**Product**
A hand-held electric underwater scooter that pulls one swimmer or diver.

**Who it is for**
- Travelling snorkellers and recreational divers. We build it; dive shops sell and repair it.
- Dealers must be able to replace a failed drive with one screwdriver, without opening any dry space.

**Performance**
- 118 N of thrust at 800 W peak.
- At least 3 minutes of full power per charge, in water of up to 30 °C.
- At least 35 minutes of easy cruising per charge.
- Salt water down to 30 m, IP68.

**Size and travel**
- Fits a cabin bag of 550 × 400 × 230 mm.
- At most 4.2 kg, ready to use.
- The battery comes out by hand in under a minute. It holds at most 160 Wh, the airline limit with approval.

**Handling and safety**
- Two grips, each with room for a gloved hand 90 mm wide.
- It stops when either hand lets go.
- The 12 mm test finger of IEC 60529, 80 mm long, can't touch a blade from either end.
- Let go in the sea, it comes back up.
- A lanyard point that bears the full thrust.

**Must fit**
- An action camera of up to 0.2 kg, with two 3 mm tongues, 6.2 mm apart between centres, on an M5 screw.

**Volume, cost and making**
- 4,000 a year.
- Factory cost of about €450, so that a dealer can sell it at €1,300.
- We mould plastics and assemble by hand. We can't wind coils, and tools must pay for themselves within 12,000 units.

---

**What the brief fixes**

At 30 m the water presses with 0.3 MPa, so every dry space has to be small or propped. At full power each hand holds 59 N. To come up in the sea at about 3.7 kg, the scooter must displace 3.7 / 1.025 = 3.61 litres. The bag limits the span to 550 mm.

**Two thrusters beside the rider**

One central thruster with the same disc area would need a duct about 108 × 1.41 = 152 mm across. It fits the bag, but its jet hits the rider's chest, and the wrists must hold its torque. I use two smaller thrusters that turn opposite ways, so their torques cancel. They point 5° outward, which carries each jet a further 52 mm aside over 600 mm.

Half the span at mid-height adds up as 43 mm of battery, 39 of finger room, 27 of grip, 41 of finger room and 105 of duct. That is 255 mm, or 510 in all. Ducts of 130 mm would make it about 553 mm wide, too much for the bag. I drew 108 mm at the mouth, which leaves 20 mm a side for padding; the missing thrust will take about 9 of them.

**Flooded shells, two dry boxes**

A sealed hull would put 0.3 MPa on large, curved panels and need one long seal. I let the shells flood. The battery and an electronics box stay dry; five pieces of rigid closed-cell foam fill much of the rest.

Wings above and a spar below join both ducts, and the grips stand between them. The duct's thrust bends the wing's lower skin with 59 N × 116 mm = 6.8 N m at the grip's head. If that skin, 3.2 mm thick and 79 mm deep, carried it alone, the stress would be about 2 MPa before holes. Glass-filled polypropylene breaks at roughly 70 MPa, so even a hole that triples the stress leaves the wing far below that. I use it for deck, nose, spar, grips and ducts. It is cheaper and lighter than filled nylon and takes up almost no water, which serves both the cost aim and the lift. Filled nylon goes only into propellers, motor bases, grilles, guards and camera mount. The yellow skins are ASA, for sunlight.

**A motor that runs wet**

A dry motor needs a shaft seal that turns at 3,240 rpm against 3 bar, and it wears. I let water into the motor: the stator is coated in epoxy, the 686 bearings are zirconia and the 6 mm shaft is stainless 316. We can't wind coils, so stator and magnet ring are bought as a frameless set.

At 270 rpm/V the motor gives 60 / (2π × 270) = 0.035 N m/A. At 27 A it delivers about 0.92 N m after losses, which is what the propeller takes at 3,240 rpm. The driver's winding limit of 31 A leaves a peak of 1.1 N m. No gearbox is needed. Forward thrust passes from the rotor plate into the rear bearing's inner ring; a collar holds the front.

The propeller's 83 mm pitch at 54 rev/s gives 4.5 m/s. With about a fifth lost to slip, the jet leaves at 3.5 m/s through 0.0042 m², so 1,025 × 0.0042 × 3.54² = 54 N each.

Three struts carry the motor. One is hollow for the phase wires. The saddle screws pass through wing or spar and duct wall into the ends of two struts, so thrust goes straight into the frame.

**One set of tools for left and right**

The cost aim decides this layout. The duct's saddle holes lie symmetrically at ±120°, and its guard bosses lie at 0 and ±144°, between the five blades. One duct, motor base, pair of rings and guard therefore serve both sides. In the thruster only grille and propeller are handed; outside it, the grip halves are too. At 4,000 a year, injection moulds suit nearly all the plastic pieces; this asks for draft, cored bosses and openings that the mould's halves can form. Radial holes are drilled in jigs. Tube, plate, shaft and collar are turned, and the box's cooling plate is milled.

**Keeping fingers from the blades**

At the tail, six spokes and one hoop leave slots 8.5 mm wide at their narrowest, which stop the test finger. At the inlet I keep the way open: the outer gaps are 12.2 mm, so the finger enters. From the spokes it reaches about 78 mm along the duct, while the blades begin at 86.

**Sixteen cells**

Standard 18650 cells of 2.5 Ah, four in series and four in parallel, give 14.8 V × 10 Ah = 148 Wh. Three in parallel would give 111 Wh and only 30 minutes at my cruising estimate of 220 W; five would give 185 Wh, over the airline limit. At 54 A each cell gives 13.5 A of its 20.

Heat limits full power. The cells make 54² × 0.022 ohm = 64 W, and with 720 J/K they warm by 18 K in 3.4 minutes. The controller then holds the drives to 220 W.

The water loads the lid with 86 × 183 × 0.3 = 4.7 kN. Eighteen feet pass it to the cell holders, about 260 N each. Tubes on the holders prop the side walls. The lid is bonded, so a worn pack is replaced whole.

The pack slides in from behind. Its plug, with two O-rings, enters a socket in the nose, and a check valve lets the trapped air out. A sprung acetal bolt drops behind the pack; the thumb lifts it 5.2 mm.

**Triggers and electronics**

A switch rod would need a seal. Each trigger carries a magnet toward a Hall sensor cast in resin, over 3 mm of travel. Its spring needs roughly 4 to 6 N. The drives run only while both triggers are held, and a broken cable reads as released.

The electronics box has a 4 mm polycarbonate hood. Its roof bears 66 × 142 × 0.3 = 2.8 kN, so two piers prop it on the aluminium plate that closes the box and cools the drivers. A 2 mm O-ring in a 1.5 mm groove is squeezed by 25 per cent.

**Leads**

All outside leads end in keyed plugs on the hood: two for motors, two for supply, three for triggers and display. Two leads a pole share the battery's 54 A. Three phase wires run through each wing into the hollow strut.

Cells, protection board, valves, contacts, the hood's plugs and sockets, O-rings and screws are bought.

**Building and repairing it**

The bare motor base goes into the duct first. The motor follows from behind, with its wires led out through the strut; then come float, grille, propeller and guard. The wires are soldered into their plug last, so thruster and plug form one spare part. Grips, thrusters, box and nose go on the deck, then the top float and shell, and last the spar.

To change a thruster, the dealer removes the shell and the whole spar: 28 screws, all with the same head. The box stays shut.

**Check against the brief**

- Power: met, 2 × 27 A × 14.8 V = 799 W.
- Thrust: missed on paper, about 108 N against 118, to be measured in a tank. Ducts and propellers must grow: at equal power and efficiency, 118 N takes (118 / 108)³ = 1.3 times the disc area. Round the same hub that makes the propeller √(1.3 × (88.4² − 49.6²) + 49.6²) = 97 mm across, about 9 more than now, with a finer pitch to be worked out.
- Full power: met by calculation, 3.4 minutes per charge against 3. From 30 °C the cells then stand at 48 °C. Cruising on brings them to 59 with no cooling counted, close under the usual 60, so their resistance must be measured. Cruising: 40 minutes at 220 W; that power is to be tested.
- 30 m and IP68: to be tested on pack, box and plugs.
- Bag: met as drawn, 510 × 275 × 170 mm. The larger ducts bring the width to about 528, to be checked once the tank has settled their size. Mass: met as drawn, 3.7 kg of 4.2; the larger ducts and floats must stay within the rest.
- Battery: 148 Wh of 160, met; the swap needs no tools, but its time is to be tested.
- Grips: met, 105 mm free for a hand of 90. Stop on release: met only while both trigger springs are whole; each trigger needs a second spring, which isn't in the model yet. Test finger: met at both ends; the larger ducts widen the tail's slots to about 8.5 + 9 / 4 = 10.8 mm, which still stop it.
- Coming up in the sea: missed at 3.7 kg. An estimated 3.58 litres lift 3.67 kg, 0.03 kg too little. My parts add up to about 3.55 kg, which would rise, so the first units must be weighed. In fresh water 3.7 kg sinks. When it does float, it hangs nose up. With the weight of a 0.2 kg camera it lacks 0.23 kg, so the floats need at least 0.23 / (1.025 − 0.1) = 0.25 litres more foam, and a further share, to be worked out, for the larger ducts; the shells may have to swell for it.
- Lanyard: not shown. 118 N at 9.6 mm, shared by two legs of 5 × 4.4 mm, gives about 31 MPa when it pulls aft and 35 when it pulls sideways. The sharp corners at the legs' roots could double that, to about the material's strength. The legs must become thicker, with rounded roots, and then bear repeated pulls in a test.
- Camera: met, three fingers with an M5 nut leave gaps of 3.1 mm, 6.2 mm apart, for the 3 mm tongues.
- Dealer repair: met, though 28 screws make it slow.
- Cost: not costed, and neither is the tools' return within 12,000 units; pieces, assembly and tools must be priced before release. The shared tools, filled polypropylene and bought motor sets serve it.
- The springs are wound from stainless 316, because 304 pits sooner in salt water and a trigger whose spring breaks can stay pressed when the hand lets go. Even 316 needs rinsing. The model below still has the old ducts, propellers, floats and lanyard loop, and only one spring in each trigger; all of these must be changed before it is released, together with the pieces that fit round or inside them.

design.py (build123d, millimetres) builds the pieces and their assembly, and ends with product, the parts list, where each made piece names the folder of its shop programs. Its other words: bodies: what moves as one, the first standing still; joins: how the copies of a body hold; joints: a tree, each at 0 in the pose drawn; after: joints that move first; stops: copies that meet at the end of a range; springs: their two ends; cables: drawn only; order: each copy with the way it comes from, and how far; show: about six seconds of the product at work; stands: false if it is held, hung or bolted down; comes_out: pulls right out; yearly: how many are made in a year; spec: the ratings, loads, sizes and flows of such a product; aside: pushed off its place meanwhile; drives: what moves each axis; tools: tool points with their payload. Part 1 of 4:

FILE: design.py
"""Twin-thruster underwater scooter. x runs across the span, the nose points to -y, the feet stand on z = 0."""

import functools
import math

from build123d import *


SIDES = (-1, 1)
UP, DOWN = (Align.CENTER, Align.CENTER, Align.MIN), (Align.CENTER, Align.CENTER, Align.MAX)
UPWARD, DOWNWARD, FORWARD, AFT = (0, 0, 1), (0, 0, -1), (0, -1, 0), (0, 1, 0)

# ---- Mouldings and screws
WALL, INSIDE_R = 2.5, 1.2
DRAFT, SHUT_OFF = 1.0, 3.5  # degrees; the second where the mould's halves shut on each other
LAND = 0.8  # at an edge that would otherwise run out to nothing
PLAY = 0.25  # between mouldings that pass each other
SCREW_D, PILOT_D, CLEAR_D, BOSS_D, WELL_D = 2.9, 2.3, 3.3, 6.0, 6.6  # thread-forming screws
SHORT_SCREW, LONG_SCREW = 9.5, 13
SEAT = 2.0  # floor under a screw's head
PILOT_DEPTH, WELL_BOSS_D = SHORT_SCREW - SEAT + 0.6, WELL_D + 4
SMALL_D, SMALL_PILOT_D, SMALL_CLEAR_D, SMALL_BOSS_D, SMALL_WELL_D, SMALL_SCREW = 2.2, 1.7, 2.5, 4.2, 4.8, 9.5
M3, M3_CLEAR = 3.0, 3.4
PEG_D = 3.0  # moulded pegs
WIRE_D, WIRE_PITCH = 3.0, 3.05  # phase wires, supply leads and signal cables, and how they lie side by side
CORD = 2.0  # of all O-rings but those of the box's sockets

# ---- Top shell
RIM_Z = 130
ARCH = [(50, RIM_Z), (75, 129.2), (108, 125.5), (152, 117.3), (200, 106.5), (240, 96)]  # x, z of the wing's rim
PLAN_FRONT = [(0, -171), (17, -168), (30.5, -160.5), (38.5, -147.5), (43, -130), (47.8, -108), (53, -82), (61, -60.5), (78, -46.5), (100, -43.5), (125, -43), (150, -44), (169.5, -46)]
PLAN_TIP, TIP_BLEND = [(182, -32), (196, -18.5), (193.5, 3)], 2  # the tip's point, between two arcs that lie on the duct
PLAN_REAR = [(0, 104), (21.5, 102), (39.5, 93.5), (48, 80), (53, 62), (61, 46), (78, 36), (100, 32), (125, 30), (150, 28), (183, 22.5)]
COVER_ROWS = [(-176, 124.5, 133), (-141, 137.5, 148), (-106, 149, 158.5), (-71, 156.7, 166.3), (-36, 160.5, 170), (-1, 160, 168.5), (34, 155.5, 162.5), (69, 147, 152.5), (108, 131.5, 137.5)]  # y, z of crease, z of crown
CREASE_X, SHOULDER_SLOPE = 42, 51
WING_ROWS = [(47, -106, -68, 148, 82), (53, -82, -57, 150, 62), (61, -60.5, -45, 151, 46), (78, -46.5, -32, 150, 36), (100, -43.5, -24, 146.5, 32), (125, -43, -20.5, 141, 30), (150, -44, -19, 134.3, 28), (175, -46.5, -18.5, 127, 24), (200, -50, -18.5, 119.1, 19)]  # x, y leading, y and z of crease, y trailing
LEADING_SKIRT, TRAILING_SKIRT = [(47, 2.8), (61, 2.8), (100, 1.4), (150, 1.4), (175, 1), (200, -1.5)], [(47, 2.8), (150, 2.8), (175, 3.4), (200, 7)]  # x, height of the edge over the rim
FACET_BULGE, BACK_BULGE = [(47, 1.5), (125, 1.5), (150, 1.2), (175, 0.4), (200, 0.2)], [(47, 3), (150, 3), (175, 2.4), (200, 1.2)]  # x, height of the arc
SHELL_SCREWS = [(62, -38, 139.5), (62, 12, 131.5), (116, -30, 126.5), (146, -3, 122.5)]  # x, y, z of the bosses' ends
SHELL_BOSS_D, SHELL_PILOT_D, SHELL_RIB = 5.8, 2.4, 1.4  # short, thin and cored to the skin, so that the gloss doesn't sink
GATE_LIP_W, GATE_LIP_Z, GATE_LIP_H, GATE_Y = 12, RIM_Z - 0.8, 2.4, PLAN_REAR[0][1] + 0.15  # a flat land on the tail's rim takes a deep gate
CATCH_Y, CATCH_Z, CATCH_W, CATCH_T, CATCH_H, BARB = -161.5, 120, 6, 3, 4, 0.7  # the deck's catch, which holds the cover's bow down
LOOP_W, LOOP_T, LOOP_FOOT = CATCH_W + 7, 1.2, CATCH_Z - 3  # the cover's loop that snaps over it
DISPLAY_Y, DISPLAY_Z, DISPLAY_TILT, SCOOP_W = 67, 148.5, 25, 54  # the flat that carries the display
DISPLAY_W, DISPLAY_L, DISPLAY_H, DISPLAY_WALL = 33, 33, 10, 2
WINDOW_W, WINDOW_L = 28, 18
OLED_BOARD, OLED_GLASS = (27.3, 27.8), (26.7, 19.3)  # 0.96 inch module

# ---- Deck: the wings' lower skin and the pod's upper band
SKIN = 3.2
SEAM_Z, DECK_Z, DECK_SKIRT = 107.5, 110, 2.0
BAND_TOP = [(0, -170), (17, -167), (30, -159.7), (37.6, -147), (42, -130), (46.6, -108), (50.8, -82), (52.5, -50), (52.5, 0), (52, 45), (50.2, 66), (46.6, 80), (38.6, 92.7), (21, 101), (0, 103)]
BAND_FOOT = [(0, -169.2), (17, -166.2), (29.5, -159), (36.8, -146.5), (41, -129.5), (44.2, -108), (45.9, -82), (46.4, -50), (46.4, 0), (46.4, 45), (46.2, 66), (44.6, 79), (37.4, 91.5), (20.6, 99.8), (0, 101.8)]
BAND_FULLNESS = 0.68
POST_X, POST_Y, POST_Z = 13, -157, DECK_Z + 0.5  # the nose's posts, which the deck is screwed to
RIM_D, RIM_H, SLOT_PLAY = BOSS_D + 3.2, 1.2, 1  # rims locate the shell's four inner bosses; the outer screws pass through slots
LEAD_Y, LEAD_HOLE, GRIP_LEAD_HOLE = -117.5, (20, 14), (14, 12)  # the plugs of the supply's and the triggers' leads pass through the deck
LUG_X, LUG_Y, LUG_Z, LUG_L, LUG_T, EYE_L = 57, -10, 115, 20, 4.4, 9  # lanyard loop
WING_WEB = [(-44, 39, 5), (-32, 53, 12), (-4, 51, 11), (21, 39, 5)]  # the fillet under each tip: y, degrees round the duct from its top, reach along the wing

# ---- Nose
NOSE_BACK, BULKHEAD_Y, STEP_Z, CHIN_Z = -98.5, -104, 49, 18
NOSE_LEVELS = [(STEP_Z, 42, -147, 0.6), (78, 43.6, -159.8, 0.3), (SEAM_Z, 44.9, -169.2, 0)]  # z, half width, y of the stem, and how near the bow comes to an ellipse
CHIN_LEVELS = [(CHIN_Z, 5, -112, 0.3), (20, 14.5, -120.5, 0.3), (29, 28, -129.5, 0.3), (41, 35.7, -137.5, 0.4), (52.6, 40.3, -144.5, 0.5)]
NOSE_SEAM_Y, NOSE_SEAM = -107, (0.8, 0.25)  # width and depth of the line down each side
CHIN_DRAINS, CHIN_DRAIN_PITCH, CHIN_DRAIN_D = 9, 5.3, 2
KEEL_DRAIN_YS, KEEL_DRAIN_D, NECK_W = (-110, -68, -56), 3, 13  # the float's neck passes through the bulkhead
TONGUE_X, TONGUE_Y = 12, -35  # screws between chin and cradle
MOUNT_Y, MOUNT_Z = -147.5, 41
ROOT_FROM, ROOT_T, ROOT_PLAY, MOUNT_SCREW_X = 7.8, 6, 0.7, 5.8  # behind its axis the mount's root lies in a pocket of the chin, and is screwed from inside
FINGER, FINGER_GAP, FINGER_R, MOUNT_HOLE_D = 3.0, 3.2, 7.5, 5.3  # action camera mount, with an M5 screw
ROOT_W = 3 * FINGER + 2 * FINGER_GAP + 3
NUT_AF, NUT_T, NUT_GRIP = 8, 4.7, 0.15  # nut ISO 4032 M5

# ---- Spar
SPAR_FRONT, SPAR_REAR, SPAR_R, SPAR_END = -45, 27, 1800, 179
SPAR_SPLIT, STRIP_TOP, SPAR_EDGE_R = 7.5, 12, 1
SPAR_TOP = [(SPAR_FRONT + 0.2, 13.2), (-6, 17.2), (SPAR_REAR - 0.2, 14.8)]  # y, z
SPAR_BOTTOM = [(SPAR_FRONT + 0.1, 5.3), (-8, 3), (SPAR_REAR - 0.1, 5.2)]
SPAR_WEB = [(-47, 54, 12), (-9, 55, 13), (29, 43, 9)]  # the fillet to each duct: y, degrees round the duct from its bottom, reach along the spar
SPAR_TIP, KEEL_TIP = [(178.6, -50), (184.4, -10), (196.5, 32)], [(181.5, -50), (197.5, -10), (203, 32)]  # x, y where upper and lower shell run out on the duct
CRADLE_X, CRADLE_R, CRADLE_Z, CHANNEL_X, CHANNEL_Z = 41.8, 31, 53, 26, 41.5
SPAR_SCREWS = [(80, -14), (80, 6), (146, -14), (146, 6)]
STRIP_TABS, STRIP_PEG_Y = (70, 135), -35
FOOT_X, FOOT_L = 50, 44
FLOAT_FOOT, FLOAT_X, FLOAT_INSET, FLOAT_PLAY = 8.7, 160, 8, 0.1
FLOAT_REAR, FLOAT_SKIRT, FLOAT_SKIN, NOSE_FLOAT_FOOT, SPAR_FLOAT_X, SPAR_FLOAT_YS = 93, 119, 4, 34, 169, (-40, 23.5)
LEAD_WAYS = [(20, 35, -26, -11, 154), (-71, -40, -45, -22, 140.5), (-37, -17, -3, 13, 153.2), (17, 37, -3, 13, 153.2), (-92, -79, -8, 5, 133), (79, 92, -8, 5, 133)]  # in the top float: x from and to, y from and to, and the top
COVER_WAYS, ROOT_WAYS = [(-60, -21, -80, 2, 153.5), (21, 60, -26, 2, 153.5), (-8, 22, -98, -78, 154), (-22, 37, -86, -22, 154)], [(-93, -44, -27, 2.5, 141), (44, 93, -27, 2.5, 141)]  # these keep a skin of foam over them
FLOAT_WINDOWS = [(0.5, LEAD_Y + 10, 23, 29), (-52, -55, 42, 47), (-30, -70, 20, 21), (66, -42, 16, 17), (12.5, 56, 32, 21), (13, 36, 27, 31), (0, 95, 38, 26), (0, CATCH_Y - 4, LOOP_W + 3, 16)]  # x, y, width, length

# ---- Grips and triggers
GRIP_X, GRIP_Y, GRIP_Z, GRIP_LEAN = 103, -11, 17, 9
GRIP_W, GRIP_D, GRIP_R = 27, 33, 10
GRIP_FOOT, GRIP_HEAD = (18.6, 3.3), (126, -5.5)  # z and slope of the end faces
GRIP_END_SCREW, GRIP_PILOT, GRIP_SCREWS = 10.5, 8.2, (33, 58)
PAD_FROM, PAD_TO, PAD_T, PAD_PEGS, PAD_RUN_OUT = 25, 100, 1.3, (45.5, 70), (4, 0.8)
TRIGGER_AT, TRIGGER_W, TRIGGER_H, TRIGGER_R, TRIGGER_EDGE_R, TRIGGER_PROUD, TRIGGER_TRAVEL = 82, 17, 26, 3.5, 1.8, 4, 3
TRIGGER_WALL, TRIGGER_STOP, SPRING_SEAT, BEZEL = 1.8, -11.5, 1, 2.3  # from the grip's parting
MAGNET_D, MAGNET_H, MAGNET_UP, MAGNET_FACE = 5, 3, 7.7, -6
MAGNET_BOSS_D, LIP_D, LIP_T = MAGNET_D + 2.4, 3.4, 0.6  # the lip that is staked over the magnet
SENSOR_W, SENSOR_H, SENSOR_T, SENSOR_AT, SENSOR_Y, SENSOR_HOLES = 18, 15, 1.0, 94.7, 1.5, (6.3, 1)
SENSOR_SPOTS = [(side * SENSOR_HOLES[0], SENSOR_HOLES[1]) for side in SIDES]
SENSOR_HOLE_D, SENSOR_CORNER, SENSOR_PADS = 2.5, 1, (0, 5.3)
SENSOR_COVER, SENSOR_BACK, SENSOR_RIM, HALL_Y = 2.4, 1, 0.8, TRIGGER_AT + MAGNET_UP - SENSOR_AT  # resin before, behind and round the board
SPRING_D, SPRING_WIRE = 6, 0.6
TRIGGER_FACE, TRIGGER_RIM, BEZEL_L = -GRIP_D / 2 - TRIGGER_PROUD, TRIGGER_STOP + 1.5, GRIP_D / 2 + 0.8 + TRIGGER_STOP
TRIGGER_SPRING_L = SPRING_SEAT - TRIGGER_FACE - TRIGGER_WALL

# ---- Thrusters: z runs aft along the axis from the grille's middle ring
DUCT_X, DUCT_Y, DUCT_Z, TOE = 197, -70, 67, 5
LIP_Z, RING_Z, DUCT_FROM, DUCT_TO, TAIL_Z = -6.5, 3, 6.5, 113, 117
DUCT_LINE = [(53.8, DUCT_FROM), (53.3, 35), (52.2, 60), (50.4, 85), (47.5, DUCT_TO)]  # r, z
MOUTH_R, TAIL_R = DUCT_LINE[0][0], DUCT_LINE[-1][0]
DUCT_WALL, REBATE, REBATE_Z = 2.8, 1.4, RING_Z + 1.7
BORE_WALLS, RING_PLAY = (DUCT_WALL, DUCT_WALL, 3, 3.9, DUCT_WALL), 0.3  # the wall thickens to close in on the blades
LIP_R = 50.8
DOME_R, DOME_Z, HUB_R = 23.5, 8, 24.8
SPOKES, SPOKE_W, GRILLE_RING_R = 12, 1.9, 36.2
SPOKE_LINE = [(21.4, 0), (29, 0), (36, 2.7), (43, 5.5), (51.2, 5)]  # r, degrees
STRUT_Z, STRUT_CHORD, STRUT_T, PLAIN_STRUT_T, STRUT_SCREWS, STRUTS = 49, 25.5, 7, 3, 8, 3
STRUT_ANGLES = [k * 360 / STRUTS for k in range(STRUTS)]
BETWEEN_STRUTS = [angle + 180 / STRUTS for angle in STRUT_ANGLES]
SLOT_W, SLOT_L = 3.4, 9.6  # way of the phase wires
SADDLE_ANGLE = 120  # where wing and spar meet the duct, from its outer side
SHOE_W, SHOE_R, SHOE_END, SHOE_SCREW_Z = 6.4, 40.5, 69, 65  # the shoe on each strut's tip, which takes the screws
POCKET_R, POCKET_W, POCKET_FROM, POCKET_TO = 46.4, 11.5, 60, 87  # takes a shoe in the duct's bore, and runs out ahead of the blades
DOME_POST_R, DOME_POST_D, DOME_POST_END = 24.8, 4.4, STRUT_Z - SEAT  # the grille's posts lie in flutes of the hub, and are screwed from behind
SPIGOT_Z, HUB_Z, FLOOR_Z, HUB_END = 14, 24, 55, 62
FLANGE_Z, FLANGE_D, FLANGE_T, FLANGE_SCREW_R, TUBE_PILOT_D, TUBE_D, TUBE_END = 58, 30, 5, 12, 17, 16, 91
SHAFT_D, BEARING_D, BEARING_W, RACE_D = 6, 13, 5, 8.2  # bearing 686
STACK_Z, STACK, STATOR_D, TEETH, COIL = 68, 20, 35, 9, 4
ROTOR_D, ROTOR_WALL, ROTOR_FROM, PLATE_Z, ROTOR_END, MAGNETS, AIR_GAP = 43, 1.5, 66, 93, 98, 12, 0.5
COLLAR_D, COLLAR_L = 14, 7
BLADES, BLADE_Z, PROP_R, PITCH, PROP_SCREW_R = 5, 91, 44.2, 83, 11  # it passes through the tail
BLADE_ROWS = [(21, 15, 3.8), (29, 19.5, 3.2), (36, 22.5, 2.7), (41, 22.5, 2.3), (45, 17, 1.9)]  # r, width, thickness
BLADE_ANGLES = [(k + 0.5) * 360 / BLADES for k in range(BLADES)]
PROP_FROM, PROP_END = HUB_END + 1, ROTOR_END + 3
GUARD_SPOKES, GUARD_SCREW_R, EAR_T, CONE_FROM, CONE_TO = 6, 42.2, 1.5, 105, 126
GUARD_ANGLES = [k * 720 / BLADES for k in (-1, 0, 1)]  # the blades pass between the guard's bosses
HOOP_W, GUARD_RIM_R, CONE_R, CONE_WALL = 1.5, TAIL_R - DUCT_WALL - 1.4, HUB_R - 1, 2.2  # one hoop leaves slots of 8.5, which stop a finger
GUARD_KEY_W, TAIL_SPIGOT = 4, 2
HUB_FLOAT_END = 43

# Radial holes, drilled after moulding: angle, z, diameter, and the radii at which they start and end
DUCT_HOLES = [(side * SADDLE_ANGLE, z, d, 54, 48) for side in SIDES for z, d in ((STRUT_Z - STRUT_SCREWS, CLEAR_D), (STRUT_Z, SLOT_L), (STRUT_Z + STRUT_SCREWS, CLEAR_D), (SHOE_SCREW_Z, CLEAR_D))]
BASE_HOLES = [(angle, STRUT_Z + way * STRUT_SCREWS, PILOT_D, 50.5, SHOE_R + 1) for angle in STRUT_ANGLES for way in SIDES] + [(0, SHOE_SCREW_Z, PILOT_D, 49.5, SHOE_R - 1)]

# The motor's turned pieces, with their outlines as (r, z)
BREAK = 0.4
TUBE_BORE, SEAT_R, STATOR_R = BEARING_D - 1.5, (BEARING_D - 0.01) / 2, (TUBE_D - 0.04) / 2  # the bearings are pressed in, the stator is glued on
TUBE_OUTSIDE = [(TUBE_PILOT_D / 2 - BREAK, FLOOR_Z), (TUBE_PILOT_D / 2, FLOOR_Z + BREAK), (TUBE_PILOT_D / 2, FLANGE_Z), (FLANGE_D / 2, FLANGE_Z),
                (FLANGE_D / 2, FLANGE_Z + FLANGE_T), (TUBE_D / 2 + 1, FLANGE_Z + FLANGE_T), (TUBE_D / 2 + 1, STACK_Z), (STATOR_R, STACK_Z),
                (STATOR_R, TUBE_END - BREAK), (STATOR_R - BREAK, TUBE_END)]
PLATE_BORE, FLUSH_HOLE_D, RING_R, RING_END = 5.97, 5, ROTOR_D / 2 - ROTOR_WALL - 0.02, ROTOR_END - 1.5
PLATE_OUTSIDE = [(RACE_D / 2, TUBE_END), (RACE_D / 2, PLATE_Z), (RING_R - BREAK, PLATE_Z), (RING_R, PLATE_Z + BREAK), (RING_R, RING_END),
                 (ROTOR_D / 2, RING_END), (ROTOR_D / 2, ROTOR_END - BREAK), (ROTOR_D / 2 - BREAK, ROTOR_END)]
SHAFT_R, SHAFT_FROM = (SHAFT_D - 0.01) / 2, FLOOR_Z - COLLAR_L - 1
SHAFT_OUTSIDE = [(SHAFT_R - BREAK, SHAFT_FROM), (SHAFT_R, SHAFT_FROM + BREAK), (SHAFT_R, ROTOR_END - BREAK), (SHAFT_R - BREAK, ROTOR_END)]
COLLAR_OUTSIDE = [(COLLAR_D / 2 - 0.3, FLOOR_Z - COLLAR_L), (COLLAR_D / 2, FLOOR_Z - COLLAR_L + 0.3), (COLLAR_D / 2, FLOOR_Z - 0.8), (RACE_D / 2, FLOOR_Z - 0.8), (RACE_D / 2, FLOOR_Z)]
SET_SCREW_Z, SET_SCREW_L = FLOOR_Z - 0.4 - COLLAR_L / 2, 4

# ---- Battery
PACK_FRONT, PACK_REAR, PACK_FOOT, PACK_TOP, PACK_WALL, LID_X = -98, 85, CRADLE_Z, 106.7, 3.4, 43
PACK_FOOT_X, PACK_TOP_X = 42.2, 44.6
PACK_MIDDLE, PACK_FLOOR, LID_TOP = (PACK_FRONT + PACK_REAR) / 2, PACK_FOOT + PACK_WALL, DECK_Z - 2 * PLAY
LID_T, LID_LAP, LAP_T, GLUE_GAP = 3.7, 6, 2.2, 0.3  # the lid's spigot is bonded into the tub
LID_FOOT_X, LID_FOOT_L, LID_FOOT_GAP, BEDDING_H = 23.5, 9, 0.5, 1.1  # the lid's feet stop short of the holders, in a bead of adhesive
WALL_RIB_X, WALL_RIB_T, END_RIB_X, RIB_TOP = 33.4, 2.2, 19, PACK_TOP - LID_LAP - 0.5  # against 3 bar of water
RECESS_FROM, RECESS_TO, RECESS_Z, RECESS_H, RECESS_DEPTH = -72, 68, 79, 20, 1.5
CELL_D, CELL_L, CELL_PITCH, CELL_ROWS, CELL_COLUMNS, CELLS_Y = 18.4, 65, 19.7, 2, 8, 0.5  # 18650 cells
CAP_D, CAP_H, CELL_RING_BORE, CELL_RING_T = 8, 0.3, 10, 0.25  # a flat top, and the insulating ring over its can's rim
HOLDER_X, HOLDER_T, HOLDER_RIM, STRAP_T = 16, 12.5, 1.2, 0.3
HOLDER_L, HOLDER_H = (count * CELL_PITCH + 2 * HOLDER_RIM for count in (CELL_COLUMNS, CELL_ROWS))
CELLS_Z, HOLDER_TOP = PACK_FLOOR + HOLDER_H / 2, PACK_FLOOR + HOLDER_H
CELL_SPOTS = [((column - (CELL_COLUMNS - 1) / 2) * CELL_PITCH, (row - (CELL_ROWS - 1) / 2) * CELL_PITCH) for column in range(CELL_COLUMNS) for row in range(CELL_ROWS)]
WEBS = [(k - (CELL_COLUMNS - 2) / 2) * CELL_PITCH for k in range(CELL_COLUMNS - 1)]  # between the columns of cells
PROPS, PROP_WALL = [(web, 7.4) for web in WEBS] + [(way * (HOLDER_L / 2 - 3.2), 6) for way in SIDES], 1.5  # place and diameter of the tubes that hold the side walls apart
STRAP_W, STRAP_WINDOW, STRAP_TAB = CELL_PITCH + 9, CELL_PITCH - 11, (16, 11)
PROTECTION_SIZE, PROTECTION_Y = (36, 95, 5), -6
VENT_X, VENT_THREAD, VENT_L, VENT_AF, VENT_HEAD, VENT_NUT_H = 28.5, 12, 9.5, 16, 4.5, 5  # M12 x 1.5
PLUG_Z, PLUG_BORE, PLUG_L, PLUG_THREAD, PLUG_FLANGE, CONTACT_X, CONTACT_D, PIN_D = 80, 20, 15, 20, 2.5, 4, 6, 4
PLUG_SHOULDER, PLUG_WALL, PLUG_FLANGE_R = PACK_FRONT + 0.5, 4.2, 17
NOTCHES, NOTCH_ROOT, NOTCH_R, NOTCH_PLAY = [(1, 7), (-1, 5)], 13.5, 2, 0.1  # side and width of the flange's notches: the tub's lugs clock it within 0.2 degrees, one way round only
PLUG_GROOVES, PLUG_ROOT_D, PLUG_THREAD_L, PLUG_PITCH, NUT_H = (1.6, 5.6), PLUG_BORE - 3, 10, 1.5, 6  # M20 x 1.5
PLUG_OUTSIDE = [(PLUG_THREAD / 2 - 1, -PLUG_THREAD_L), (PLUG_THREAD / 2, 1 - PLUG_THREAD_L), (PLUG_THREAD / 2, 0), (PLUG_FLANGE_R, 0), (PLUG_FLANGE_R, PLUG_FLANGE),
                (PLUG_BORE / 2 - 0.2, PLUG_FLANGE), (PLUG_BORE / 2 - 0.2, PLUG_L - 1.2), (PLUG_BORE / 2 - 0.7, PLUG_L)]
CONTACT_HOLE_D, CONTACT_L, PIN_L, PIN_TAIL = 6.1, 17, 11, 9  # 4 mm bullet contacts
KEY_Y, KEY_D, KEY_HOLE_D, KEY_TIP, KEY_DEPTH = 5.2, 3, 3.8, -103, 10.5  # keeps the plug from going in the wrong way round
PLUG_CUP_D, PLUG_CUP_DEPTH = 14, 4.5  # for the resin that seals the contacts' tails
PLUG_CORES, PLUG_CORE_D, PLUG_STOCK = [(-4.8, PLUG_L - 2.5), (4.8, PLUG_L - KEY_DEPTH - 2)], 3.4, 0.4  # y and end of the cores that even out its walls, and the stock that is turned off
BLEED_Y, BLEED_D, BLEED_L, BLEED_BORE = -6.8, 4, 6, 2.4  # the check valve in the socket's floor
CONTACT_MOUTH, SOLDER_CUP, LEAD_BORE = PLUG_L - 1.5, 4, 4.5
SOCKET_D, SOCKET_W, SOCKET_FROM, SOCKET_FLOOR = 25, 34, -101, -122
SOCKET_FOOT, SOCKET_TAPER = 16, 2.5  # its plate's edges fall away by this angle, so that it can turn 2.5 degrees to meet the plug
SOCKET_REAR, SOCKET_WEB, CUP_DEPTH = BULKHEAD_Y - WALL + 0.15, 3, 6
SOCKET_DEPTH, PIN_BOSS_H, PIN_SHOULDER = SOCKET_REAR - SOCKET_FLOOR, 8, SOCKET_FLOOR + 7
LATCH_Y, LATCH_W, LATCH_T, LATCH_FOOT, LATCH_TRAVEL, SLEEVE_TOP, LATCH_SEAT = 90.2, 20, 10, 105, 5.2, 120, 131.5
LATCH_FLOOR, LATCH_TOP = LATCH_FOOT + 6, SLEEVE_TOP + 2
CHEEK_TOP, CHEEK_W, CHEEK_T, SLEEVE_WALL = 129, 4.5, 3, 2.4  # the cheeks lengthen the bolt's guide to 18, so that the thumb doesn't cock it
THUMB_Y, THUMB_W, THUMB_T, THUMB_H, ARM_W, ARM_H = 101.7, 18, 4.6, 11, 4, 7  # the slider at the tail, and its arm

# ---- Electronics box: the boards hang on the hood's bosses, and the cooling plate is its lid. Heights are from the face that the hood seals on
BOX_Y, PLATE_W, PLATE_L, PLATE_R, PLATE_FOOT, PLATE_T, STAND = -28, 82, 158, 10, 116, 4.5, 4
HOOD_W, HOOD_L, HOOD_R, HOOD_H, HOOD_WALL = 66, 142, 7, 25, 4
HOOD_SCREWS = [(x, y) for x in (-37.3, 37.3) for y in (-64, -21, 21, 64)] + [(0, -75.3), (0, 75.3)]
PLATE_SCREWS = [(x, y) for x in (-37.3, 37.3) for y in (-41, 41)]
GROOVE_W, GROOVE_DEPTH, GROOVE_INSET = 2.8, 1.5, 1.7
GASKET = (HOOD_W - 2 * GROOVE_INSET, HOOD_L - 2 * GROOVE_INSET, HOOD_R - GROOVE_INSET)
BOARD_W, BOARD_T, DRIVER_L, CONTROL_L, BOARD_GAP = 56, 1.6, 47, 29, 4
BOARD_HOLE_X, BOARD_HOLE_IN, BOARD_HOLE_D, BOARD_CORNER = 23.5, 4.5, 3.2, 3
DRIVER_SPOTS, CONTROL_SPOTS = ([(x * BOARD_HOLE_X, y * (length / 2 - BOARD_HOLE_IN)) for x in SIDES for y in SIDES] for length in (DRIVER_L, CONTROL_L))
CONTROL_Y, BOARD_TOP, CEILING = DRIVER_L + BOARD_GAP, STAND + BOARD_T, HOOD_H - HOOD_WALL
DRIVER_YS = [(DRIVER_L - CONTROL_L) / 2 - CONTROL_Y, (DRIVER_L - CONTROL_L) / 2]  # for the left and the right thruster; the left one lies turned round
BOARD_BOSS_D, BOARD_PILOT_D = 6.4, 2.4
PIER_W, PIER_T, PIER_YS = 33, 2.4, [y + CONTROL_Y / 2 for y in DRIVER_YS]  # walls between the boards, which prop the roof on the plate
PEDESTAL, THERMAL_PAD, THERMAL_GAP = 19, 2, 1.5
PHASE_PADS, SUPPLY_PADS, WIRE_HOLE_D = [(-16, y) for y in (-8, 0, 8)], {"plus": (4, -19), "minus": (12, -19)}, 3
LINK_X, LINK_LANE, LINK_Z, LINK_TOP, LINK_D, RIBBON_T = 25.2, 18.6, 17, BOARD_T + 5, 2, 1.2
LINK_PLUG = (-LINK_X, -1)
# Every lead from outside has a keyed plug. Its socket is sealed in the roof by an O-ring, hangs on a clip, and reaches its board by flexible leads only
MOTOR_PORT, SUPPLY_PORT, PORT_PITCH, PORT_W = (11, 0, -90), (-10.5, -14.6, -90), 8, 8  # x, y and turn on the driver board
SIGNAL_PORTS = {"left trigger": (-12, -7, 120), "right trigger": (12, -7, -120), "display": (8, 7, -35)}  # on the control board
SIGNAL_HEADERS = {"left trigger": (-13.5, 10.5), "right trigger": (13.5, 10.5), "display": (-2.5, -10)}
PORT_PLAY, PORT_WALL, PORT_MOUTH, PORT_LEAD_IN, PORT_KEY = 0.1, 2, CEILING - 1, 0.8, 2
PORT_CORD, PORT_GROOVE_W, PORT_GLAND, PORT_SEAL_Z = 1.5, 2.1, 1.15, 22.7
COLLAR_RIM, COLLAR_FOOT, COLLAR_TOP, PIGTAIL_Z, PIGTAIL_PITCH = 1.2, PORT_MOUTH - 1.4, PORT_MOUTH - 0.2, 15.5, {3: PORT_PITCH, 2: 4}
CLIP_T, CLIP_GROOVE, CLIP_RIM, CLIP_BARB = 1.2, 0.8, 1.8, 0.35
PORT_TOP, PORT_SPIGOT, PORT_PLUG_H, OUTLET_Z, OUTLET_T = HOOD_H + CLIP_T + 1.2, 6, 9, HOOD_H + 6, 5.6
OUTLETS = {3: (0, 17), 2: (-90, 12), 1: (0, 10)}  # by poles: the turn of a plug's outlet, and how far it reaches
TROUGH_W, TROUGH_WALL, CUP_PITCH, CUP_D, CUP_L = 17, 1.2, 4.6, 3.6, 4  # the motor plug's back shell and its solder cups


def tan(degrees):
    return math.tan(math.radians(degrees))


def polar(r, degrees):
    return r * math.cos(math.radians(degrees)), r * math.sin(math.radians(degrees))


def between(table, x):
    """The value that a table of (x, value) has at x."""
    (x0, v0), (x1, v1) = next(((a, b) for a, b in zip(table, table[1:]) if x <= b[0]), table[-2:])
    return v0 + (v1 - v0) * (x - x0) / (x1 - x0)


def both_sides(spots):
    return [(side * x, *rest) for x, *rest in spots for side in SIDES]


def across(side, vector):
    return Vector(side * vector.X, vector.Y, vector.Z)


def block(x0, x1, y0, y1, z0, z1):
    return Solid.make_box(x1 - x0, y1 - y0, z1 - z0, Plane((x0, y0, z0)))


def peg(tip, toward, d, length, draft=DRAFT):
    """A round boss, pin or hole, d across at its tip, that widens toward its root."""
    plane = Plane(tip, z_dir=toward)
    return Solid.make_cone(d / 2, d / 2 + length * tan(draft), length, plane) if draft else Solid.make_cylinder(d / 2, length, plane)


def pilot(mouth, toward, depth, d=PILOT_D):
    """A cored hole for a thread-forming screw, d across at half its depth."""
    return peg(Vector(mouth) + Vector(toward) * depth, -Vector(toward), d - depth * tan(0.7), depth, 0.7)


def pad(plane, width, length, radius, height, draft=DRAFT):
    """A rounded rectangle on a plane, raised along its normal; it narrows by the draft."""
    less = height * tan(draft)
    with BuildPart() as raised:
        with BuildSketch(plane):
            RectangleRounded(width, length, radius)
        with BuildSketch(plane.offset(height)):
            RectangleRounded(width - 2 * less, length - 2 * less, max(radius - less, 0.3))
        loft(ruled=True)
    return raised.part


def level(z, x=0, y=0, way=1):
    return Plane((x, y, z), x_dir=(1, 0, 0), z_dir=(0, 0, way))


def turned(*runs):
    """A solid of revolution about z. Each run is an (r, z) corner or a list of points on a curve."""
    runs = [[Vector(r, 0, z) for r, z in (run if isinstance(run, list) else [run])] for run in runs]
    edges = []
    for run, following in zip(runs, runs[1:] + runs[:1]):
        if len(run) > 1:
            edges.append(Edge.make_three_point_arc(*run) if len(run) == 3 else Edge.make_spline(run))
        if (following[0] - run[-1]).length > 1e-6:
            edges.append(Edge.make_line(run[-1], following[0]))
    return Solid.revolve(Face(Wire(edges)), 360, Axis.Z)


def half_line(points, z, inset=0.0, pattern=None):
    """A fair curve from the centre plane through points on the +x side, moved toward the pod's middle by inset."""
    spots, pattern = [Vector(x, y, z) for x, y in points], pattern or points
    steps = [0.0]
    for a, b in zip(pattern, pattern[1:]):
        steps.append(steps[-1] + math.dist(a, b))
    last = Vector(-1, 0) if points[-1][0] == 0 else (spots[-1] - spots[-2]) / (steps[-1] - steps[-2])
    ways = [Vector(1, 0), *((b - a).normalized() + (c - b).normalized() for a, b, c in zip(spots, spots[1:], spots[2:])), last]
    hand = 1 if points[0][1] < 0 else -1
    spots = [spot + Vector(-way.Y, way.X).normalized() * inset * hand for spot, way in zip(spots, ways)]
    return Edge.make_spline(spots, [ways[0] * points[1][0] / pattern[1][0], last], parameters=steps, scale=False)


def whole_outline(*half):
    """The closed outline of edges on the +x side and their mirror image."""
    return Wire([*half, *(edge.mirror(Plane.YZ).reversed() for edge in reversed(half))])


# ---------------------------------------------------------------- The skin

def thruster_plane(side):
    """z aft along the thruster's axis, x away from the pod."""
    across, along = polar(1, TOE)
    return Plane((side * DUCT_X, DUCT_Y, DUCT_Z), x_dir=(side * across, -along, 0), z_dir=(side * along, across, 0))


def duct_line(more=0.0):
    return [(r + more, z) for r, z in DUCT_LINE]


def bore_line(less=0.0):
    return [(r - wall - less, z) for (r, z), wall in zip(DUCT_LINE, BORE_WALLS)]


def duct_r(z):
    line = Edge.make_spline([Vector(r, 0, at) for r, at in DUCT_LINE])
    return between([(p.Z, p.X) for p in (line.position_at(k / 50) for k in range(51))], z)


@functools.cache
def duct_bodies(more=0.0):
    body = turned((0, DUCT_FROM), duct_line(more), (0, DUCT_TO))
    return [thruster_plane(side).location * body for side in SIDES]


def arch_line(lift=0.0):
    return Edge.make_spline([(x, -230, z + lift) for x, z in ARCH], [(1, 0, 0), (1, 0, -0.27)])


def rim_z(x):
    line = arch_line()
    return min(RIM_Z, between([(p.X, p.Z) for p in (line.position_at(k / 50) for k in range(51))], abs(x)))


@functools.cache
def under_arch(lift=0.0):
    """All that lies below the joint between top shell and deck."""
    right = arch_line(lift)
    left = right.mirror(Plane.YZ)
    corners = [right @ 1, (ARCH[-1][0], -230, -30), (-ARCH[-1][0], -230, -30), left @ 1]
    outline = Wire([Edge.make_line(left @ 0, right @ 0), right, *Wire.make_polygon(corners, close=False).edges(), left])
    return Solid.extrude(Face(outline), (0, 400, 0))


def plan_outline(z, inset):
    front, rear = (half_line([*points[:-1], (points[-1][0] - inset * less, points[-1][1])], z, inset, points) for points, less in ((PLAN_FRONT, 0.5), (PLAN_REAR, 0.7)))
    before, tip, after = (Vector(x - 1.1 * inset, y + 0.3 * inset, z) for x, y in PLAN_TIP)
    corner, leading = front @ 1, front.trim(0, 1 - TIP_BLEND / front.length)
    ahead, behind = (Edge.make_spline(spots, parameters=[0, 0.5, 1]) for spots in ((corner, before, tip), (tip, after, rear @ 1)))
    ahead = ahead.trim(TIP_BLEND / ahead.length, 1)
    return whole_outline(leading, Edge.make_bezier(leading @ 1, corner, ahead @ 0), ahead, behind, rear.reversed())


@functools.cache
def plan_body(inset=0.0, lean=2.0):
    """The outline of cover and wings seen from above, as a drafted prism."""
    return Solid.make_loft([plan_outline(z, inset + (z - RIM_Z) * tan(lean)) for z in (100, 175)], ruled=True)


@functools.cache
def cover_body(wall=0.0):
    """The pod's crown between two creases, with a sloping shoulder on each side."""
    sections = []
    for k, (y, crease, crown) in enumerate(COVER_ROWS):
        before, after = COVER_ROWS[max(k - 1, 0)], COVER_ROWS[min(k + 1, len(COVER_ROWS) - 1)]
        sink = wall * math.hypot(1, (after[2] - before[2]) / (after[0] - before[0]))
        x, z, reach = CREASE_X - 0.5 * wall, crease - 0.9 * sink, 30
        corners = [(x, y, z), (x + reach, y, z - reach * tan(SHOULDER_SLOPE)), (x + reach, y, 70), (-x - reach, y, 70), (-x - reach, y, z - reach * tan(SHOULDER_SLOPE)), (-x, y, z)]
        sections.append(Wire([Edge.make_three_point_arc(corners[-1], (0, y, crown - sink), corners[0]), *Wire.make_polygon(corners, close=False).edges()]))
    return Solid.make_loft(sections)


@functools.cache
def wing_bodies(wall=0.0):
    """Each wing: a steep leading facet and a long back that meet in a crease."""
    sections = []
    for k, (x, lead, crease_y, crease_z, trail) in enumerate(WING_ROWS):
        before, after = WING_ROWS[max(k - 1, 0)], WING_ROWS[min(k + 1, len(WING_ROWS) - 1)]
        sweep = [math.hypot(1, (after[i] - before[i]) / (after[0] - before[0])) for i in (1, 2, 4)]
        crease = Vector(x, crease_y + 0.45 * wall * sweep[1], crease_z - 1.05 * wall)
        lead_z, trail_z = (rim_z(x) + between(skirt, x) for skirt in (LEADING_SKIRT, TRAILING_SKIRT))
        ends = Vector(x, lead + 0.75 * wall * sweep[0], lead_z - 0.7 * wall), Vector(x, trail - 0.45 * wall * sweep[2], trail_z - 0.95 * wall)
        arcs = []
        for end, bulge in zip(ends, (between(FACET_BULGE, x), between(BACK_BULGE, x))):
            spots = [crease + (end - crease) * t + Vector(0, 0, 4 * bulge * t * (1 - t)) for t in (0, 0.65, 1.3)]
            arcs.append(Edge.make_spline(spots, parameters=[0, 0.5, 1]))
        front, back = arcs[0] @ 1, arcs[1] @ 1
        sections.append(Wire([arcs[0].reversed(), arcs[1], *Wire.make_polygon([back, (x, back.Y, 80), (x, front.Y, 80), front], close=False).edges()]))
    right = Solid.make_loft(sections)
    return [right.mirror(Plane.YZ), right]


def display_plane():
    """The flat at the cover's tail, with its normal toward the rider."""
    along, fall = polar(1, DISPLAY_TILT)
    return Plane((0, DISPLAY_Y, DISPLAY_Z), x_dir=(1, 0, 0), z_dir=(0, fall, along))


@functools.cache
def top_body(wall=0.0):
    """Cover and wings as one body, down past their rim; with wall, the room inside."""
    scoop = pad(display_plane().offset(-wall).shift_origin(display_plane().from_local_coords((0, 10, -wall))), SCOOP_W + wall, 110, 8, 12, -40)
    return cover_body(wall).cut(scoop).fuse(*wing_bodies(wall)) & plan_body(wall)


@functools.cache
def band_body(wall=0.0):
    """The pod's upper band, which flares from the battery's width to the cover's."""
    sections = []
    for z, share in ((SEAM_Z, 0), ((SEAM_Z + RIM_Z) / 2, BAND_FULLNESS), (RIM_Z + bool(wall), 1)):
        points = [(a + (c - a) * share, b + (d - b) * share) for (a, b), (c, d) in zip(BAND_FOOT, BAND_TOP)]
        sections.append(whole_outline(half_line(points, z, wall, BAND_FOOT)))
    return Solid.make_loft(sections)


def stern_plane(back, lean):
    """A nearly upright plane that faces forward, through y = back at the chin's top."""
    return Plane((0, back, CHIN_LEVELS[-1][0]), x_dir=(1, 0, 0), z_dir=(0, -1, tan(lean)))


def bow_line(z, half, stem, roundness, inset=0.0):
    """The +x side of the bow at one level: the band's outline, scaled and drawn in toward an ellipse."""
    widest, longest = NOSE_LEVELS[-1][1], BAND_FOOT[0][1] - NOSE_BACK
    pattern, points = [*BAND_FOOT[:6], (widest, NOSE_BACK), (widest + 0.1, NOSE_BACK + 9)], []
    for x, y in pattern:
        aside, ahead = x / widest, (y - NOSE_BACK) / longest
        drawn_in = 1 + roundness * (1 / math.hypot(aside, max(ahead, 0)) - 1)
        points.append((half * aside * drawn_in, NOSE_BACK + (stem - NOSE_BACK) * ahead * drawn_in))
    return half_line(points, z, inset, pattern)


def hull(levels, back, wall=0.0, lean=DRAFT):
    """A boat's bow through levels, cut off at y = back; with wall, the room inside."""
    sections = []
    for k, (z, *sizes) in enumerate(levels):
        below, above = levels[max(k - 1, 0)], levels[min(k + 1, len(levels) - 1)]
        slope = math.degrees(math.atan2(above[0] - below[0], above[1] - below[1]))
        bow = bow_line(z + wall, *sizes, wall * tan(slope / 2))
        stern = Vector((bow @ 1).X, SPAR_FRONT + 10, z + wall)
        side = [bow, Edge.make_line(bow @ 1, stern)]
        sections.append(Wire([*side, Edge.make_line(stern, across(-1, stern)), *(edge.mirror(Plane.YZ).reversed() for edge in side[::-1])]))
    return Solid.make_loft(sections).split(stern_plane(back, lean))


def web_foot(y, angle, way):
    """Where a fillet's face stands on the right duct, so many degrees inboard of its top (way = 1) or bottom (-1)."""
    rise, inboard = polar(duct_r(y - DUCT_Y - 40 * tan(TOE)), angle)
    return Vector(DUCT_X + (y - DUCT_Y) * tan(TOE) - inboard - LAND, y, DUCT_Z + way * rise)


def webs(rows, way, skin_z, wall=0.0):
    """The fillets between the ducts and the wings (way = 1) or the spar (-1), whose skin is at skin_z(x, y); with wall, the room inside."""
    sections = []
    for y, angle, reach in rows:
        foot = web_foot(y, angle, way) + Vector(wall, 0, 0)
        corner, end = (Vector(x, y, skin_z(x, y) + way * (wall + sink)) for x, sink in ((foot.X - 0.5, 0), (foot.X - reach, 0.15)))
        back = DUCT_X - 15
        behind = [end, end + Vector(0, 0, way), (back, y, skin_z(back, y) + way * (wall + 1)), (back, y, foot.Z - way * 10), foot + Vector(4, 0, 0), foot]
        sections.append(Wire([Edge.make_bezier(foot, corner, end), *Wire.make_polygon(behind, close=False).edges()]))
    right = Solid.make_loft(sections)
    return [right.mirror(Plane.YZ), right]


def spar_rise(x):
    return x * x / (2 * SPAR_R)


def along_spar(outline, end):
    """A section in y and z, swept along the spar's arc from x = -end to end."""
    return Solid.make_loft([outline.translate((x, 0, spar_rise(x))) for x in (-end, 0, end)])


def spar_arc(line, way, wall):
    return [Vector(0, y + wall * shift, z - way * wall) for (y, z), shift in zip(line, (1, 0, -1))]


def spar_top_z(x, y):
    arc = Edge.make_three_point_arc(*spar_arc(SPAR_TOP, 1, 0))
    return spar_rise(x) + between([(p.Y, p.Z) for p in (arc.position_at(k / 20) for k in range(21))], y)


def spar_plan(tip, way):
    """The outline of the spar's upper (way = 1) or lower (-1) shell seen from above, as a drafted prism."""
    sections = []
    for up in (-20, 25):
        right = Edge.make_spline([(x - up * tan(DRAFT), y, SPAR_SPLIT + spar_rise(SPAR_END) + way * up) for x, y in tip], parameters=[y for _, y in tip])
        left = right.mirror(Plane.YZ).reversed()
        sections.append(Wire([right, Edge.make_line(right @ 1, left @ 0), left, Edge.make_line(left @ 1, right @ 0)]))
    return Solid.make_loft(sections, ruled=True)


def spar_body(line, way, wall=0.0):
    """The spar above (way = 1) or below (-1) its joint, on into the ducts; with wall, the room inside."""
    front, crown, rear = spar_arc(line, way, wall)
    z = SPAR_SPLIT - way * 3 * bool(wall)
    corners = [rear, (0, SPAR_REAR - wall, z), (0, SPAR_FRONT + wall, z), front]
    section = Face(Wire([Edge.make_three_point_arc(front, crown, rear), *Wire.make_polygon(corners, close=False).edges()]))
    if way > 0:
        section = section.fillet_2d(INSIDE_R if wall else SPAR_EDGE_R, section.vertices().sort_by(Axis.Z)[-2:])
    return along_spar(section.outer_wire(), 235)


def under_spar(z):
    return along_spar(Wire.make_polygon([(0, -120, z), (0, 100, z), (0, 100, -50), (0, -120, -50)]), 240)

def cradle_body(wall=0.0):
    """The saddle under the battery, which sweeps up from the spar."""
    foot, r = SPAR_TOP[0][1] + 1.5, CRADLE_R + wall
    centre = Vector(CRADLE_X + CRADLE_R + 0.3, 0, foot + CRADLE_R)
    arc = [centre + Vector(-r * math.cos(math.radians(a)), 0, -r * math.sin(math.radians(a))) for a in (2, 45, 88)]
    top, floor, channel = CRADLE_Z - wall, CHANNEL_Z - wall, CHANNEL_X + wall
    corners = [(0, 0, floor), (channel - 0.3, 0, floor), (channel, 0, top), (CRADLE_X - wall, 0, top), arc[0]]
    base = SPAR_SPLIT + 2 - 4 * bool(wall)
    half = [*Wire.make_polygon(corners, close=False).edges(), Edge.make_three_point_arc(*arc), *Wire.make_polygon([arc[2], (arc[2].X, 0, base), (0, 0, base)], close=False).edges()]
    section = Face(whole_outline(*half)).translate((0, SPAR_FRONT, 0))
    side = Face(Wire.make_polygon([(-80, SPAR_FRONT + wall + 0.3, 0), (-80, SPAR_REAR - wall - 0.3, 0), (-80, SPAR_REAR - wall - 1.3, 60), (-80, SPAR_FRONT + wall + 1.3, 60)]))
    body = (Solid.extrude(section, (0, SPAR_REAR - SPAR_FRONT, 0)).clean() & Solid.extrude(side, (160, 0, 0))).solid()
    arcs = [edge for edge in body.edges() if edge.geom_type != GeomType.LINE]
    roofs = [edge for edge in body.edges() if edge.center().Z > floor - 1 and (abs(edge.tangent_at().Y) < 0.5 or edge.center().Z > top - 0.1)]
    return body.fillet(INSIDE_R, arcs + roofs) if wall else body.fillet(SPAR_EDGE_R, arcs)


def grip_plane(side=1):
    """z up the grip's axis, y aft from its parting."""
    upright, lean = polar(1, GRIP_LEAN)
    return Plane((side * GRIP_X, GRIP_Y, GRIP_Z), x_dir=(upright, 0, side * lean), z_dir=(-side * lean, 0, upright))


def grip_x(z):
    return GRIP_X - (z - GRIP_Z) * tan(GRIP_LEAN)


def grip_end(end, way, depth=0.0):
    """The plane of the grip's foot (way = 1) or head (-1), with its normal into the grip."""
    z, slope = end
    along, rise = polar(1, slope)
    return Plane((grip_x(z), GRIP_Y, z), x_dir=(along, 0, rise), z_dir=(-way * rise, 0, way * along)).offset(depth)


def grip_bar(way, wall=0.0, start=-8, end=120):
    """The front (way = -1) or rear (1) half of the upright grip; with wall, the room inside."""
    x, y = GRIP_W / 2 - wall, way * (GRIP_D / 2 - wall)
    with BuildPart() as bar:
        with BuildSketch(Plane.XY.offset(start)) as section:
            Polygon(*[(-x, 0), (x, 0), (x - abs(y) * tan(2.5), y), (-x + abs(y) * tan(2.5), y)][::way], align=None)
            fillet(section.vertices().group_by(Axis.Y)[-1 if way > 0 else 0], GRIP_R - wall)
        extrude(amount=end - start)
    return bar.part


def pack_body(wall=0.0):
    """The battery's tub; with wall, the room inside."""
    lean = math.degrees(math.atan((PACK_TOP_X - PACK_FOOT_X) / (PACK_TOP - PACK_FOOT)))
    with BuildPart() as tub:
        for z, x, less in ((PACK_FOOT + wall, PACK_FOOT_X + wall * tan(lean), 0.7), (PACK_TOP, PACK_TOP_X, 0)):
            with BuildSketch(level(z, y=(PACK_FRONT + PACK_REAR) / 2)):
                RectangleRounded(2 * (x - wall), PACK_REAR - PACK_FRONT - 2 * (wall + less), 6 - wall)
        loft(ruled=True)
        fillet(tub.edges().group_by(Axis.Z)[0], max(3 - wall, 0.8))
    return tub.part


# ---------------------------------------------------------------- Frame

def screw_well(x, y, top, length, draft=DRAFT):
    """A hollow post that sinks a screw's head from below: the post, and what is cut from it."""
    hollow = [peg((x, y, top - SEAT), DOWNWARD, WELL_D, length + 8, draft), peg((x, y, top + 3), DOWNWARD, CLEAR_D, SEAT + 4, 0)]
    return peg((x, y, top), DOWNWARD, WELL_BOSS_D, length, draft), hollow


def nose_posts():
    return both_sides([(POST_X, POST_Y)])


def shell_bosses():
    return both_sides(SHELL_SCREWS)


def saddle_spot(upper, along, more=0.0):
    """A point on the left duct under the wing (upper) or over the spar, and the way out from the axis there."""
    plane, angle = thruster_plane(-1), SADDLE_ANGLE if upper else -SADDLE_ANGLE
    spot = plane.from_local_coords((*polar(duct_r(STRUT_Z + along) + more, angle), STRUT_Z + along))
    return spot, (spot - plane.from_local_coords((0, 0, STRUT_Z + along))).normalized()


def saddle_holes(upper):
    """Upright slots through a saddle for its two slanting screws. The wing also has an open notch for the phase wires, and a hole that the head of the strut's screw locates in."""
    upright = lambda along, more: Plane(saddle_spot(upper, along, more)[0] - Vector(0, 0, 8), x_dir=thruster_plane(-1).x_dir)
    holes = [pad(upright(way * STRUT_SCREWS, 0.1 + WALL / 2), 4.2, CLEAR_D, 1.6, 16, 0) for way in SIDES]
    if upper:
        holes += [pad(upright(0, 0.1 + WALL / 2), 23, SLOT_L, 1.6, 16, 0).translate(thruster_plane(-1).x_dir * 9), pad(upright(SHOE_SCREW_Z - STRUT_Z, 0.9), 6.2, 5.9, 2.9, 16, 0)]
    return holes + [hole.mirror(Plane.YZ) for hole in holes]


def grip_seat(end, way):
    """The shallow pocket that locates one end of each grip."""
    seat = pad(grip_end(end, way), GRIP_W + 1.8, GRIP_D + 2 * PLAY, GRIP_R - 0.3, 4, -8)
    return [seat, seat.mirror(Plane.YZ)]


def grip_screws(end):
    return both_sides([(grip_x(end[0]), GRIP_Y + way * GRIP_END_SCREW) for way in SIDES])


def loop_window(length=5):
    """The opening in the cover's loop; it runs forward under the rim."""
    return pad(Plane((0, CATCH_Y - PLAY + 0.3, CATCH_Z + CATCH_H / 2 + 0.2), x_dir=(1, 0, 0), z_dir=FORWARD), CATCH_W + 1.2, CATCH_H + 0.4, 0.4, length, -DRAFT)


def make_top_shell():
    with BuildPart() as shell:
        add(top_body())
        add([top_body(WALL), under_arch(), *duct_bodies(0.1)], mode=Mode.SUBTRACT)
        add(pad(level(GATE_LIP_Z, y=GATE_Y - 1.2), GATE_LIP_W, 2.4, 0.5, GATE_LIP_H))
        # screw bosses, and the tube that stops the latch, with a cross in it as the spring's seat: all are hollow up to the skin
        posts = [peg(spot, UPWARD, SHELL_BOSS_D, 14, 0.5) - peg(spot, UPWARD, SHELL_PILOT_D, 14, 0) for spot in shell_bosses()]
        stop = (0, LATCH_Y, LATCH_TOP + LATCH_TRAVEL)
        cross = [pad(level(LATCH_SEAT, y=LATCH_Y), *sizes, 0.3, 9, -0.5) for sizes in ((SPRING_D + 2, SHELL_RIB), (SHELL_RIB, SPRING_D + 2))]
        posts.append((peg(stop, UPWARD, SPRING_D + 0.6 + 2 * SHELL_RIB, 20, 0.6) - peg(stop, UPWARD, SPRING_D + 0.6, 20, -0.6)).fuse(*cross))
        # the loop under the bow
        posts.append(pad(level(LOOP_FOOT, y=CATCH_Y - PLAY - LOOP_T / 2), LOOP_W, LOOP_T, 0.3, 24, -0.55) - loop_window())
        add([post & top_body(WALL / 2) for post in posts])
        # opening for the display's window
        add(pad(display_plane().offset(-WALL - 0.1), WINDOW_W + 2 * PLAY, WINDOW_L + 2 * PLAY, 2, WALL + 1, -DISPLAY_TILT - 2), mode=Mode.SUBTRACT)
        # vents that let the air out of the flooded shell
        add([pad(level(125, x, 92), 2, 8, 0.9, 30, 0) for x in (-20, -14, 14, 20)], mode=Mode.SUBTRACT)
    return shell.part


def deck_wells():
    """Each well of the deck: x, y, its top and its length."""
    wells = [(x, y, z, z - rim_z(x) + SKIN / 2) for x, y, z in both_sides(SHELL_SCREWS)]
    return wells + [(x, BOX_Y + y, PLATE_FOOT, PLATE_FOOT - DECK_Z - 1) for x, y in PLATE_SCREWS]


def catch_window():
    """Through the deck's floor up to the catch's barb, which it lets the mould form."""
    return pad(level(CATCH_Z + 0.05, y=CATCH_Y - 1.1, way=-1), CATCH_W + 0.8, 2.2, 0.2, CATCH_Z - DECK_Z + 1, -SHUT_OFF)


def lanyard_eye():
    return pad(level(LUG_Z + 4, LUG_X, LUG_Y), LUG_T + 0.4, EYE_L, 0.3, RIM_Z - LUG_Z - 3, -SHUT_OFF)


def thumb_notch(more=0.0, lean=0.6):
    """Where the latch's slider lies in the tail of the band."""
    return pad(level(DECK_Z - 1, y=THUMB_Y + 4), THUMB_W + 2 * PLAY + 2 * more, 15 + 2 * more, 1, RIM_Z - DECK_Z + 2, -lean)


def web_cores():
    """Each web is a wall that hangs from the wing's skin to the duct: the room behind it, and a groove over its root."""
    rooms, grooves = [], []
    for y, angle, reach in WING_WEB:
        x = web_foot(y, angle, 1).X
        top, floor = rim_z(x) + 3, rim_z(x) - reach / 4
        rooms.append(Wire.make_polygon([(x + WALL - 0.3, y, 90), (x + WALL + 0.3, y, 120), (DUCT_X, y, 120), (DUCT_X, y, 90)]))
        grooves.append(Wire.make_polygon([(x - 8, y, top), (x - 1.5, y, floor), (x, y, floor), (x + 1, y, top)]))
    middle, length = (WING_WEB[0][0] + WING_WEB[-1][0]) / 2, WING_WEB[-1][0] - WING_WEB[0][0] - 2 * WALL
    return [Solid.make_loft(sections) & pad(level(z, y=middle, way=way), 2 * DUCT_X, length, 1, 30) for sections, z, way in ((rooms, 90, 1), (grooves, RIM_Z, -1))]
